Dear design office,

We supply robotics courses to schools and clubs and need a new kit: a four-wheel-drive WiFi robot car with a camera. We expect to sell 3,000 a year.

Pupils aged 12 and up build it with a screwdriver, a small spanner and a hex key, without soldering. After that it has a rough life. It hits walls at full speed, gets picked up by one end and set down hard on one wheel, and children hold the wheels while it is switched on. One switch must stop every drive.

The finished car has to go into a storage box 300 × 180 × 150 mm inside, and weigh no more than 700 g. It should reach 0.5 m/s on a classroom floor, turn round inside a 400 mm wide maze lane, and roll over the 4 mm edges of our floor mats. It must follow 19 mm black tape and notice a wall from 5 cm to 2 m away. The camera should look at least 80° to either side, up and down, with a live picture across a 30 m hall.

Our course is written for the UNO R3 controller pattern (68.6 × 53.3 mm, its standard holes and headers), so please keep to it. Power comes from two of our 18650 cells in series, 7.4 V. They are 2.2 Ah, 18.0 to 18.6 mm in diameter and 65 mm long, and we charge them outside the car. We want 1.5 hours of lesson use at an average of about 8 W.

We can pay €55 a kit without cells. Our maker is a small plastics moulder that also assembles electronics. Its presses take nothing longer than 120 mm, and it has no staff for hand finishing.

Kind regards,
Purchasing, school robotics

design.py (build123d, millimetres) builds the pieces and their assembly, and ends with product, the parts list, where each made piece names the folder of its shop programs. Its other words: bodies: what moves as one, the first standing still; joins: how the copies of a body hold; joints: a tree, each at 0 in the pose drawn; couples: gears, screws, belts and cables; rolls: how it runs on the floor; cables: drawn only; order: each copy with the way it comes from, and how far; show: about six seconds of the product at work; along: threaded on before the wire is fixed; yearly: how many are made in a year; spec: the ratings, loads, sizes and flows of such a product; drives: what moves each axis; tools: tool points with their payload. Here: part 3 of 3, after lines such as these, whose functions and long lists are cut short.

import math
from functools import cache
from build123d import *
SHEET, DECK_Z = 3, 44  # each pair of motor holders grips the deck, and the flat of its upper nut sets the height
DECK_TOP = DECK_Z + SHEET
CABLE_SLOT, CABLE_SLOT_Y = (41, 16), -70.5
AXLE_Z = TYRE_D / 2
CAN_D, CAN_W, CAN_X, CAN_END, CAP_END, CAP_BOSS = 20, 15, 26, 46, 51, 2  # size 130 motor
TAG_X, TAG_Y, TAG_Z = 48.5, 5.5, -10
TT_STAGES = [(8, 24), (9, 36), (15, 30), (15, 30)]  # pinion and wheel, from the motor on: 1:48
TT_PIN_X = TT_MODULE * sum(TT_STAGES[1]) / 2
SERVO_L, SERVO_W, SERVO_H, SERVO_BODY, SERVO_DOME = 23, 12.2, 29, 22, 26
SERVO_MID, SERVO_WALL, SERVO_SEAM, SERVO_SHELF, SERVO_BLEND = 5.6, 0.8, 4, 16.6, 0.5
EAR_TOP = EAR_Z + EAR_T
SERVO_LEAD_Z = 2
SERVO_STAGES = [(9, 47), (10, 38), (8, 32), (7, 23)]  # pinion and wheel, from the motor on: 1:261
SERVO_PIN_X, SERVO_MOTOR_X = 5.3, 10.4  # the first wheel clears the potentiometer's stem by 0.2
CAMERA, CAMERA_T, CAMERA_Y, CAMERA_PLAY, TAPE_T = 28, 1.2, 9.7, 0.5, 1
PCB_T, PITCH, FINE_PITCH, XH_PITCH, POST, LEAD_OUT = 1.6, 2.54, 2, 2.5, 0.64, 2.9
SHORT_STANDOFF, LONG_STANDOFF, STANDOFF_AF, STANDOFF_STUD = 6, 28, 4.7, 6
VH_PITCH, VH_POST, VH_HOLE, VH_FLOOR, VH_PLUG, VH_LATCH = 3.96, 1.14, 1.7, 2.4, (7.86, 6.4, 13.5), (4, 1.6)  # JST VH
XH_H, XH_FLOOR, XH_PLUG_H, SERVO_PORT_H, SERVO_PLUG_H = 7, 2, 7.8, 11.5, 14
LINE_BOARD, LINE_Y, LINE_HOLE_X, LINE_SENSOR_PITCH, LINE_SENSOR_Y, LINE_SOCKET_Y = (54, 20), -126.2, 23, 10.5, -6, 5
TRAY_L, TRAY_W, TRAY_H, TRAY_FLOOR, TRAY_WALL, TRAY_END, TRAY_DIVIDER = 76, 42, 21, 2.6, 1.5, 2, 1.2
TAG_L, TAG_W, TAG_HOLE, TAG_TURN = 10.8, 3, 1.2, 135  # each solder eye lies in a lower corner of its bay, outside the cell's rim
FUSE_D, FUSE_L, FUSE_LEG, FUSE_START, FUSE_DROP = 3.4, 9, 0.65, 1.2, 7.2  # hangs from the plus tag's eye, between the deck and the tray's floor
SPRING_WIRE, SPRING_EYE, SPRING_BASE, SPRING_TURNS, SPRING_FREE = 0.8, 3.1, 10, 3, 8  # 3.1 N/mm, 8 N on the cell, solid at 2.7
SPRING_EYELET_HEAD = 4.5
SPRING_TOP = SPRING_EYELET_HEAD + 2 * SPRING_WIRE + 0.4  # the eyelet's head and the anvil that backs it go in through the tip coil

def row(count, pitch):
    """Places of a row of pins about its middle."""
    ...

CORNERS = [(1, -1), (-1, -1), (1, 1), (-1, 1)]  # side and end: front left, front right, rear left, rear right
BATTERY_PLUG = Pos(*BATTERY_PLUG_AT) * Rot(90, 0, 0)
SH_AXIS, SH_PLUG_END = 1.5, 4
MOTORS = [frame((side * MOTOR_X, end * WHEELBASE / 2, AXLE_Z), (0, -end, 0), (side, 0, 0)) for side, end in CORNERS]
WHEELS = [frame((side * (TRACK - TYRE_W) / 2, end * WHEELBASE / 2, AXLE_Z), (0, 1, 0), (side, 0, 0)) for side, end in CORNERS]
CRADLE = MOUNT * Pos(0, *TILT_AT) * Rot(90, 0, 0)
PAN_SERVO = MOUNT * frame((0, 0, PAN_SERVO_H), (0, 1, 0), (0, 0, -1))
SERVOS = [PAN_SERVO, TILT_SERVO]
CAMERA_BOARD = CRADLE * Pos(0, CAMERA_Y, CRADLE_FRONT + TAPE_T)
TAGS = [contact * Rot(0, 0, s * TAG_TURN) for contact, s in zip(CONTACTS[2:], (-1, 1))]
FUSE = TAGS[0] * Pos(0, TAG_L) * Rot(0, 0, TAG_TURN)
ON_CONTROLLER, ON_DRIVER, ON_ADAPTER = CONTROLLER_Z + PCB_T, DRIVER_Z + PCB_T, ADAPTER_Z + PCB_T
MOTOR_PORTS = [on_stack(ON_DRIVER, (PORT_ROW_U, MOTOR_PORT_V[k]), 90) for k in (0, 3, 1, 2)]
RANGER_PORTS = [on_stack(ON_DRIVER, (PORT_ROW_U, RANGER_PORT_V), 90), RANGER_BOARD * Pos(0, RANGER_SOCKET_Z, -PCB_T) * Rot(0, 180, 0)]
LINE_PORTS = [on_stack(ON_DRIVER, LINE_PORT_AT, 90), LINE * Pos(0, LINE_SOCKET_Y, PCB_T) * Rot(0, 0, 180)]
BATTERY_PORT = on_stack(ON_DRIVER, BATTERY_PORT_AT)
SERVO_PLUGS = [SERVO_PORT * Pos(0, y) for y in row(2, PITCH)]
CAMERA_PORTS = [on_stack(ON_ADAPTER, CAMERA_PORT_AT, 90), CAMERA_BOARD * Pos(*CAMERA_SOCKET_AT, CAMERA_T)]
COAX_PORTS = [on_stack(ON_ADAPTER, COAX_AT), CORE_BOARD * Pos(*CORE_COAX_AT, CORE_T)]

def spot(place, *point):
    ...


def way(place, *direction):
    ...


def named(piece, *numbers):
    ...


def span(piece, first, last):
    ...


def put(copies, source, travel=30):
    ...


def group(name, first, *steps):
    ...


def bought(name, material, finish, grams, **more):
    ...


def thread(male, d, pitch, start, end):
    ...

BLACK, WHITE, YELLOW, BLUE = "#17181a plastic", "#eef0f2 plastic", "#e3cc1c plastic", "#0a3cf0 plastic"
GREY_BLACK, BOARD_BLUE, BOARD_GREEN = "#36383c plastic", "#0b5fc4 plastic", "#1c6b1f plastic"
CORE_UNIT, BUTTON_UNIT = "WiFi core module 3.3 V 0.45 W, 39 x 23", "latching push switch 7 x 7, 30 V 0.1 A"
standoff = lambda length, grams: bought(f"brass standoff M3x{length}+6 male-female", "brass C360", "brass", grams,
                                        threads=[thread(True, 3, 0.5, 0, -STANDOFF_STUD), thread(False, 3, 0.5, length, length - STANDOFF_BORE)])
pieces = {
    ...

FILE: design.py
    "WiFi core header": bought(CORE_UNIT, "PA6", BLACK, 0.6),
    "WiFi core chip": bought(CORE_UNIT, "epoxy", BLACK, 0.3),
    "Coax socket": bought("U.FL socket with pigtail plug", "brass C260", "brass", 0.05),
    "Antenna jack": bought("MCX elbow jack", "brass C360", "brass", 1.6),
    "Antenna": bought("2.4 GHz elbow antenna, MCX", "TPE", BLACK, 3),
    **{f"Socket strip {n}": bought(f"socket strip 1 x {n}, 2.54 pitch", "PBT-GF30", BLACK, 0.08 * n) for n in (6, 8, 10)},
    **{f"Pin header {n}": bought(f"pin header 1 x {n}, 2.54 pitch", "PBT-GF30", BLACK, 0.06 * n) for n in (6, 8, 10)},
    "Core socket strip": bought("socket strip 1 x 19, 2.0 pitch", "PBT-GF30", BLACK, 0.7),
    "Programming header": bought("pin header 2 x 3, 2.54 pitch", "PBT-GF30", BLACK, 0.4),
    "USB socket": bought("USB type B socket", "steel", "nickel", 3.2),
    "Power jack": bought("barrel jack 5.5 x 2.1 for boards", "PBT-GF30", BLACK, 1.5),
    "Power button": bought(BUTTON_UNIT, "PA6", WHITE, 0.5),
    "Power button stem": bought(BUTTON_UNIT, "acetal (POM)", "#0a78e6 plastic", 0.1),
    **{f"{use} {part}": bought(f"JST XH {n}-way {part} 3 A", "PA6", WHITE, 0.12 * n)
       for use, n in (("Motor", 2), ("Ranger", 4), ("Line", 5)) for part in ("socket", "plug")},
    **{f"Battery {part}": bought(f"JST VH 2-way {part} 10 A", "PA6", BLACK, 0.8) for part in ("socket", "plug")},
    "Servo socket": bought("shrouded header 2 x 3, 2.54 pitch", "PBT-GF30", BLACK, 0.9),
    "Servo plug": bought("servo plug 3-way, 2.54 pitch", "PA6", BLACK, 0.4),
    "Camera socket": bought("JST SH 5-way socket", "PA6", WHITE, 0.15),
    "Camera plug": bought("JST SH 5-way plug", "PA6", WHITE, 0.1),
    "Line sensor": bought("ITR20001 reflex sensor 950 nm", "PC", BLACK, 0.3),
    "Cell": {"bought": "CELL 18650", "grams": 45},
    "Contact spring": bought(f"conical battery contact spring with rivet eye, {SPRING_WIRE} wire, {SPRING_BASE} across, {SPRING_TOP:g} at the tip, {SPRING_FREE} free length", "spring steel", "nickel", 0.5),
    "Eyelet": bought("brass eyelet 3 x 3", "brass C260", "nickel", 0.2, set=True),
    "Spring eyelet": bought(f"brass eyelet 3 x 4, head {SPRING_EYELET_HEAD}", "brass C260", "nickel", 0.2, set=True),
    "Fuse": bought("axial fuse 7 A in shrink sleeve", "epoxy", BLACK, 0.3),
    "Short standoff": standoff(SHORT_STANDOFF, 1),
    "Long standoff": standoff(LONG_STANDOFF, 4.6),
    "Board screw": bought("small round head screw M3x6", "steel", "zinc steel", 0.45, threads=[thread(True, 3, 0.5, 0, -6)]),
    "Motor screw": {"bought": "ISO7045 M3x30"},
    "Bracket screw": {"bought": "ISO7045 M3x12"},
    "Tray screw": {"bought": "ISO10642 M3x8"},
    "Base screw": {"bought": "ISO7045 M2x10"},
    "Shaft screw": {"bought": "ISO7045 M2x4"},
    "Horn screw": {"bought": "TAPPING 1.4x4.5"},
    "Cradle screw": {"bought": "TAPPING 2x6.5"},
    "Yoke screw": {"bought": "TAPPING 2x16"},
    "M3 nut": {"bought": "ISO4032 M3"},
    "M2 nut": {"bought": "ISO4032 M2"},
}

# Wheel drives: each gear turns on a hinge of its own and follows the wheel.
WHEEL_NAMES = ["front left wheel", "front right wheel", "rear left wheel", "rear right wheel"]
bodies, joints, couples, drives, joins, motor_steps = {"chassis": ["Deck-1"]}, [], [], [], [], []


def gear_train(output, carrier, place, stages, train, turn_at_last=-1):
    """train lists (name, copies, point, axis) from the output back to the motor."""
    leader, mate = output
    for (name, copies, at, axis), (pinion, wheel) in zip(train, stages[::-1]):
        bodies[name] = copies
        joints.append({"name": name, "type": "hinge", "on": carrier, "moves": name, "at": spot(place, *at), "axis": way(place, *axis)})
        couples.append({"follows": name, "drive": leader, "ratio": wheel / pinion * (turn_at_last if name == train[-1][0] else -1), "between": [copies[0], mate], "unit": True})
        leader, mate = name, copies[0]


def gear_motor_copies(n):
    single = ["Gearbox outer half", "Gearbox inner half", "Gearbox pin", "Motor strap", "Motor can", "Motor end cap", "Motor armature", "Motor pinion", "Crown gear", "Idler gear", "Third gear", "Output shaft"]
    return [f"{piece}-{n}" for piece in single] + [copy for piece in ("Gearbox screw", "Motor magnet", "Motor brush") for copy in named(piece, 2 * n - 1, 2 * n)]


for n, (wheel, place) in enumerate(zip(WHEEL_NAMES, MOTORS), 1):
    corner, outward = wheel.removesuffix(" wheel"), way(place, 0, 0, 1)
    bodies[wheel] = [f"Wheel hub-{n}", f"Tyre-{n}", f"Output shaft-{n}"]
    joints.append({"name": wheel, "type": "hinge", "on": "chassis", "moves": wheel, "at": spot(place, 0, 0, 0), "axis": outward})
    gear_train((wheel, f"Output shaft-{n}"), "chassis", place, TT_STAGES, [
        (f"{corner} third gear", [f"Third gear-{n}"], (TT_PIN_X, 0, 4), (0, 0, 1)),
        (f"{corner} idler gear", [f"Idler gear-{n}"], (0, 0, 0), (0, 0, 1)),
        (f"{corner} crown gear", [f"Crown gear-{n}"], (TT_PIN_X, 0, -4), (0, 0, 1)),
        (f"{corner} rotor", [f"Motor pinion-{n}", f"Motor armature-{n}"], (CAN_X, 0, 0), (1, 0, 0))], turn_at_last=1)
    drives.append({"joint": wheel, "by": [f"Motor can-{n}", f"Motor armature-{n}"], "rated": 0.03, "peak": 0.08, "speed": 1440, "brake": False})  # peak is stalled, speed unloaded; both torques are estimates
    joins += [[f"Wheel hub-{n}", f"Output shaft-{n}", "press"], [f"Tyre-{n}", f"Wheel hub-{n}", "press"]]  # the tyre is stretched over the rim and its ribs
    motor_steps += [put(gear_motor_copies(n), (0, 0, -1), 40), put(named("Motor screw", 2 * n - 1, 2 * n), outward, 40), put(named("M3 nut", 2 * n - 1, 2 * n), [-v for v in outward], 8)]


# Pan and tilt: each servo's case turns, and its output stands with the link below.
def servo_case_copies(n):
    return [f"Servo {part}-{n}" for part in ("body", "bottom cover", "gear cover", "motor", "potentiometer", "control board", "gear pin")] + named("Servo case screw", 2 * n - 1, 2 * n)


def servo_copies(n):
    return servo_case_copies(n) + [f"Servo {part}-{n}" for part in ("rotor", "first gear", "second gear", "third gear", "output gear")]


CAMERA_COPIES = ["Camera board-1", "Camera lens ring-1", "Camera lens-1", *span("Camera corner pad", 1, 4), *span("Camera solder pad", 1, 3)]
RANGER_COPIES = ["Ranger board-1", *span("Ranger can", 1, 2), *span("Ranger screen", 1, 2)]
CORE_COPIES = ["WiFi core board-1", *span("WiFi core header", 1, 2), *span("WiFi core chip", 1, 2)]
bodies["pan"] = ["Yoke left-1", "Yoke right-1", *span("Yoke screw", 1, 2), *servo_case_copies(1), "Arm horn-1", "Shaft screw-2", "Servo output gear-2"]
bodies["tilt"] = ["Cradle-1", *span("Cradle screw", 1, 2), *servo_case_copies(2), "Camera tape-1", *CAMERA_COPIES, "Camera socket-2", "Camera plug-2"]
joints += [{"name": "pan", "type": "hinge", "on": "chassis", "moves": "pan", "at": spot(PAN_SERVO, 0, 0, SERVO_DOME), "axis": [0, 0, 1], "range": [-90, 90]},
           {"name": "tilt", "type": "hinge", "on": "pan", "moves": "tilt", "at": spot(CRADLE, 0, 0, 0), "axis": [1, 0, 0], "range": [-90, 90]}]
for n, (axis, place) in enumerate(zip(("pan", "tilt"), SERVOS), 1):
    gear_train((axis, f"Servo output gear-{n}"), axis, place, SERVO_STAGES, [
        (f"{axis} third gear", [f"Servo third gear-{n}"], (SERVO_PIN_X, 0, SERVO_BODY), (0, 0, 1)),
        (f"{axis} second gear", [f"Servo second gear-{n}"], (0, 0, EAR_TOP + 1), (0, 0, 1)),
        (f"{axis} first gear", [f"Servo first gear-{n}"], (SERVO_PIN_X, 0, EAR_TOP), (0, 0, 1)),
        (f"{axis} rotor", [f"Servo rotor-{n}"], (SERVO_MOTOR_X, 0, SERVO_SHELF), (0, 0, 1))])
    drives.append({"joint": axis, "by": [f"Servo motor-{n}", f"Servo rotor-{n}"], "rated": 0.05, "peak": 0.147, "speed": 600, "brake": False})  # peak is stalled, speed unloaded; rated is an estimate

# What is soldered to each board, on top and underneath.
SOLDERED = {
    "Controller board-1": (["Socket strip 6-1", *span("Socket strip 8", 1, 2), "Socket strip 10-1", "Programming header-1", "USB socket-1", "Power jack-1"], []),
    "Driver board-1": ([*span("Socket strip 6", 2, 3), *span("Socket strip 8", 3, 4), *span("Motor socket", 1, 4), "Battery socket-1", "Ranger socket-1", "Line socket-1", "Servo socket-1"],
                       [*span("Pin header 6", 1, 2), "Pin header 8-1", "Pin header 10-1"]),
    "WiFi adapter board-1": ([*span("Core socket strip", 1, 2), "Camera socket-1", "Coax socket-1", "Antenna jack-1"], [*span("Pin header 6", 3, 4), *span("Pin header 8", 2, 3)]),
    "Line board-1": (["Line socket-2"], span("Line sensor", 1, 3)),
}
PLUGGED = [("Pin header 6-1", "Socket strip 8-1"), ("Pin header 6-2", "Socket strip 6-1"), ("Pin header 10-1", "Socket strip 10-1"), ("Pin header 8-1", "Socket strip 8-2"),
           ("Pin header 6-3", "Socket strip 6-2"), ("Pin header 6-4", "Socket strip 6-3"), ("Pin header 8-2", "Socket strip 8-3"), ("Pin header 8-3", "Socket strip 8-4"),
           *zip(span("WiFi core header", 1, 2), span("Core socket strip", 1, 2)), ("Antenna-1", "Antenna jack-1"), *[(plug, "Servo socket-1") for plug in span("Servo plug", 1, 2)],
           *[(f"{use} plug-{k}", f"{use} socket-{k}") for use, count in (("Motor", 4), ("Battery", 1), ("Ranger", 2), ("Line", 2), ("Camera", 2)) for k in range(1, count + 1)]]
joins += [[part, board, "solder"] for board, (top, under) in SOLDERED.items() for part in top + under]
joins += [[plug, socket, "press"] for plug, socket in PLUGGED]  # sprung contacts hold them, and a snap ring the antenna; all come off by hand
joins += [["Power button-1", "Driver board-1", "solder"],
          ["Ranger socket-2", "Ranger board-1", "solder"], ["Camera socket-2", "Camera board-1", "solder"], ["Coax socket-2", "WiFi core board-1", "solder"],
          ["Camera tape-1", "Cradle-1", "glue"], ["Camera board-1", "Camera tape-1", "glue"],
          ["Ranger board-1", "Ranger bracket-1", "snap"],
          ["Arm horn-1", "Yoke right-1", "press"],  # only snug: its outline takes the torque, and the shaft screw and the servo keep it in
          *[[eyelet, "Battery tray-1", "stake"] for eyelet in span("Eyelet", 1, 2) + span("Spring eyelet", 1, 2)],
          *[[f"Spring eyelet-{n}", f"Contact spring-{n}", "stake"] for n in (1, 2)],
          ["Fuse-1", "Contact tag-1", "solder"],
          *[[cell, "Battery tray-1", "snap"] for cell in span("Cell", 1, 2)]]

ABOVE, BELOW, LEFT, RIGHT, AHEAD, BEHIND = (0, 0, 1), (0, 0, -1), (1, 0, 0), (-1, 0, 0), (0, -1, 0), (0, 1, 0)


def board_group(name, board, *more):
    top, under = SOLDERED[board]
    return group(name, board, *[put(part, ABOVE, 8) for part in top], *[put(part, BELOW, 8) for part in under], *more)


order = [
    {"put": ["Deck-1"]},
    put(span("Short standoff", 1, 6), ABOVE, 10), put(span("M3 nut", 9, 14), BELOW, 8),
    put(span("Long standoff", 1, 2), BELOW, 10), put(span("M3 nut", 15, 16), ABOVE, 8),
    put(span("Motor holder", 1, 8), ABOVE, 35), *motor_steps,
    board_group("controller", "Controller board-1"), put("@controller", ABOVE), put(span("Board screw", 1, 4), ABOVE, 20),
    group("battery holder", "Battery tray-1", {"put": ["Contact link-1"], "path": [[1.2, 0, 0], [0, 0, 25]]}, {"put": span("Contact tag", 1, 2), "path": [[-1.2, 0, 0], [0, 0, 25]]},
          put("Contact spring-1", RIGHT, 8), put("Contact spring-2", LEFT, 8), put(["Eyelet-1", "Spring eyelet-2"], LEFT, 9), put(["Eyelet-2", "Spring eyelet-1"], RIGHT, 9), put("Fuse-1", BELOW, 12)),
    put("@battery holder", ABOVE), put(span("Tray screw", 1, 2), ABOVE, 28),
    board_group("driver", "Driver board-1", put(["Power button-1", "Power button stem-1"], ABOVE, 8)), put("@driver", ABOVE),
    board_group("adapter", "WiFi adapter board-1"), put("@adapter", ABOVE),
    group("core", CORE_COPIES, put("Coax socket-2", ABOVE, 5)), put("@core", ABOVE, 15), put("Antenna-1", BEHIND, 10),
    group("base", "Mount base-1", put("Cross horn-1", ABOVE, 12), put(span("Horn screw", 1, 2), ABOVE, 14), put(servo_copies(1), ABOVE, 12), put("Shaft screw-1", BELOW, 10)),
    put("@base", ABOVE), put(span("Base screw", 1, 4), ABOVE, 15), put(span("M2 nut", 1, 4), BELOW, 8),
    group("right arm", "Yoke right-1", put("Arm horn-1", RIGHT, 8), put(servo_copies(2), LEFT, 10), put("Shaft screw-2", RIGHT, 8)),
    put("@right arm", RIGHT, 45), put("Yoke left-1", LEFT, 20), put(span("Yoke screw", 1, 2), LEFT, 25),
    {"put": ["Cradle-1"], "path": [[3, 0, 0], [0, -25, 0]]}, put(span("Cradle screw", 1, 2), RIGHT, 25),
    put("Camera tape-1", AHEAD, 15), group("camera", CAMERA_COPIES, put("Camera socket-2", AHEAD, 5)), put("@camera", AHEAD, 15),
    group("ranger", RANGER_COPIES, put("Ranger socket-2", BEHIND, 8), put("Ranger bracket-1", BEHIND, 15)),
    put("@ranger", BELOW), put(span("Bracket screw", 1, 2), ABOVE, 15), put(span("M3 nut", 17, 18), BELOW, 6.5),
    board_group("line sensor", "Line board-1"), put("@line sensor", BELOW, 20), put(span("Board screw", 5, 6), BELOW, 10),
    *[step for n, place in enumerate(WHEELS, 1) for step in (group(WHEEL_NAMES[n - 1], f"Wheel hub-{n}", put(f"Tyre-{n}", way(place, 0, 0, 1))), put(f"@{WHEEL_NAMES[n - 1]}", way(place, 0, 0, 1), 20))],
    put("Servo plug-1", ABOVE, 12), put("Servo plug-2", ABOVE, 12), put("Camera plug-2", ABOVE, 6), put("Camera plug-1", AHEAD, 4),
    put("Ranger plug-2", BEHIND, 7), put("Line plug-2", ABOVE, 7), put(["Ranger plug-1", "Line plug-1", *span("Motor plug", 1, 4)], ABOVE), put("Battery plug-1", LEFT, 8),
    put(span("Cell", 1, 2), ABOVE, 25),
]

# Supply rails
#   Battery: two 18650 cells in series, 7.4 V, through a 7 A fuse at the tray's plus tag, 20 AWG leads and a 10 A plug to the driver, which has a guard against reversed cells. They are charged outside the car.
#     It gives about 1.1 A in running, and 6.4 A at most: four motors at 1.2 A, 1.5 A for the converter and 0.1 A for the controller.
#   Motor rail: 7.4 V behind the MOSFET that the power button switches. The button cuts every drive; so does a voltage monitor when the cells stay under 6.05 V, until they are back over 6.75 V.
#   5 V rail: 2 A from the driver's step-down converter, for both servos, the bridges' logic, the ranger, the line board and the WiFi adapter.
#   Controller: 5 V from its own regulator, 0.1 A, 0.3 A at most. The motor rail feeds its VIN through a diode, so its jack and its USB socket supply only the controller, and reach neither cells nor drives.
#   Radio: 3.3 V 0.3 A from the adapter's regulator, for the WiFi core.
# Loads
#   Four gear motors: one L293D bridge each, 0.6 A, 1.2 A peak, with thermal shutdown in a lasting stall; a red and a black wire through the cable slot. No brakes, encoders or fans.
#   Pan and tilt servos with their potentiometers: pulses from D9 and D10; a three-core lead each, in a free loop.
#   Ranger: A2 and A3, four cores. Line board: A0, A1 and, through 1 kilohm, D13, five cores. Camera: the adapter's USB port, five cores in a free loop.
#   Antenna: a coaxial pigtail from the core to the adapter's jack.
# The loops are drawn without all their slack: the camera's lead is 180 long and the servos' about 250
RED, BROWN, ORANGE = "#c0281e plastic", "#5a3218 plastic", "#e8891c plastic"
WIRE_D, THIN_WIRE_D, BATTERY_WIRE_D = 1.2, 0.8, 1.6
PLUG_TOP = XH_FLOOR + XH_PLUG_H


def lead(colours, d, *stations):
    """One cable a core. A station is (body, middle, direction, step from one core to the next)."""
    return [{"d": d, "finish": colour, "through": [[body, [round(m + k * s, 2) for m, s in zip(middle, step)], list(direction)] for body, middle, direction, step in stations]}
            for colour, k in zip(colours, row(len(colours), 1))]


def up_to_port(port, x, y, crest):
    """From under the deck through the cable slot, and over into a plug on the driver."""
    end, flat = spot(port, 0, 0, PLUG_TOP), (WIRE_D, 0, 0)
    return [("chassis", (x, y, DECK_Z), ABOVE, flat), ("chassis", (x, y, crest - 14), ABOVE, flat),
            ("chassis", ((x + end[0]) / 2, (y + end[1]) / 2, crest), BEHIND, flat), ("chassis", end, BELOW, (XH_PITCH, 0, 0))]


cables = []
for (side, end), place, port in zip(CORNERS, MOTORS, MOTOR_PORTS):
    lane, tag = side * (5.5 - 1.3 * end), spot(place, TAG_X, 0, TAG_Z)  # the lanes keep the USB socket and the jack free
    cables += lead([RED, BLACK], WIRE_D, ("chassis", tag, (-side, 0, 0), (0, 0, 2 * TAG_Y)), ("chassis", (lane, tag[1] - 16, AXLE_Z + 2), AHEAD, (WIRE_D, 0, 0)),
                   ("chassis", (lane, CABLE_SLOT_Y + 13, AXLE_Z + 2), AHEAD, (WIRE_D, 0, 0)), *up_to_port(port, lane, CABLE_SLOT_Y + 3, ON_DRIVER + 24))
cables += lead([BLACK, YELLOW, WHITE, RED], WIRE_D, ("chassis", spot(RANGER_PORTS[1], 0, 0, PLUG_TOP), BEHIND, (XH_PITCH, 0, 0)), ("chassis", (0, -120, 36), BEHIND, (WIRE_D, 0, 0)),
               ("chassis", (0, CABLE_SLOT_Y - 12, 36), BEHIND, (WIRE_D, 0, 0)), *up_to_port(RANGER_PORTS[0], 0, CABLE_SLOT_Y - 4, ON_DRIVER + 28))
cables += lead([BLACK, BLUE, YELLOW, WHITE, RED], WIRE_D, ("chassis", spot(LINE_PORTS[1], 0, 0, PLUG_TOP), ABOVE, (XH_PITCH, 0, 0)), ("chassis", (0, LINE_Y + 14, 32), BEHIND, (WIRE_D, 0, 0)),
               ("chassis", (0, CABLE_SLOT_Y - 9, 32), BEHIND, (WIRE_D, 0, 0)), *up_to_port(LINE_PORTS[0], 0, CABLE_SLOT_Y + 3, ON_DRIVER + 22))
SERVO_LOOPS = [(-16, -58, 45), (-20, -54, 54)]  # crests, over the driver

for body, servo, plug, (x, y, crest) in zip(("pan", "tilt"), SERVOS, SERVO_PLUGS[::-1], SERVO_LOOPS):
    out, end = spot(servo, SERVO_MID + SERVO_L / 2 - 1.7, 0, SERVO_LEAD_Z), spot(plug, 0, 0, 2.5 + SERVO_PLUG_H)
    cables += lead([ORANGE, RED, BROWN], 1, (body, out, way(servo, 1, 0, 0), way(servo, 0, 1.1, 0)), (body, spot(servo, SERVO_MID + SERVO_L / 2 + 3, 0, SERVO_LEAD_Z), way(servo, 1, 0, 0), way(servo, 0, 1.1, 0)),
                   ("chassis", (x, y, ON_DRIVER + crest), BEHIND, (1.1, 0, 0)), ("chassis", end, BELOW, (PITCH, 0, 0)))
camera_end = spot(CAMERA_PORTS[0], 0, SH_PLUG_END, SH_AXIS)
cables += lead([RED, WHITE, BOARD_GREEN, BLACK, BLACK], THIN_WIRE_D, ("tilt", spot(CAMERA_PORTS[1], 0, SH_PLUG_END, SH_AXIS), ABOVE, (1, 0, 0)),
               ("chassis", (camera_end[0] - 3, camera_end[1] - 7, ON_ADAPTER + 22), BELOW, (0.9, 0, 0)), ("chassis", camera_end, BEHIND, (1, 0, 0)))
for colour, tag, pin, lane in zip((RED, BLACK), TAGS, (-VH_PITCH / 2, VH_PITCH / 2), (TRAY_L / 2 + 5, TRAY_L / 2 + 2)):  # down through the tray's floor, and forward beside the stack
    eye, end = spot(tag, 0, TAG_L, BATTERY_WIRE_D / 2), spot(BATTERY_PORT * BATTERY_PLUG, pin, 0, VH_FLOOR + VH_PLUG[2])
    low = DECK_TOP + BATTERY_WIRE_D / 2 + 0.2
    route = [(eye, BELOW), ((eye[0], eye[1], DECK_TOP + SHORT_STANDOFF), BELOW), ((eye[0], eye[1] - 5, low), AHEAD), ((lane, eye[1] - 25, low), AHEAD), ((lane, end[1] + 10, end[2]), AHEAD), (end, RIGHT)]
    if colour == RED:  # the plus lead starts at the fuse
        route[:3] = [(spot(FUSE, FUSE_START + FUSE_L, -FUSE_DROP, FUSE_LEG / 2), AHEAD)]
    cables += lead([colour], BATTERY_WIRE_D, *[("chassis", at, direction, (0, 0, 0)) for at, direction in route])
cables.append({"d": THIN_WIRE_D, "finish": BLACK, "through": [["chassis", spot(COAX_PORTS[1], 0, -1.1, 1.6), list(LEFT)], ["chassis", spot(COAX_PORTS[0], 0, 0, 2.2), list(BELOW)]]})

product = {
    "name": "4WD WiFi camera robot car",
    "yearly": 3000,
    "pieces": pieces,
    "bodies": bodies,
    "joins": joins,
    "joints": joints,
    "couples": couples,
    "drives": drives,
    "tools": [{"on": "Camera board-1", "at": spot(CAMERA_BOARD, 0, 0, CAMERA_T + 4.2), "payload_kg": 0.005}],  # the car has no rated payload; 5 g allow for the camera's lead
    "rolls": {"along": list(AHEAD), "wheels": [[wheel, f"Tyre-{n}"] for n, wheel in enumerate(WHEEL_NAMES, 1)]},  # it also turns, by running its sides at different speeds
    "cables": cables,
    "order": order,
    "show": [{"move": {"roll": 200}, "seconds": 1.5}, {"move": {"pan": 70, "tilt": -30}, "seconds": 1}, {"move": {"pan": -70, "tilt": 35}, "seconds": 1.5},
             {"move": {"pan": 0, "tilt": -60}, "seconds": 1}, {"move": {"roll": 0, "tilt": 0}, "seconds": 1.5}],
    "spec": {"grams": 600, "volts": 7.4, "watts": 8, "run_hours": 1.5},
}
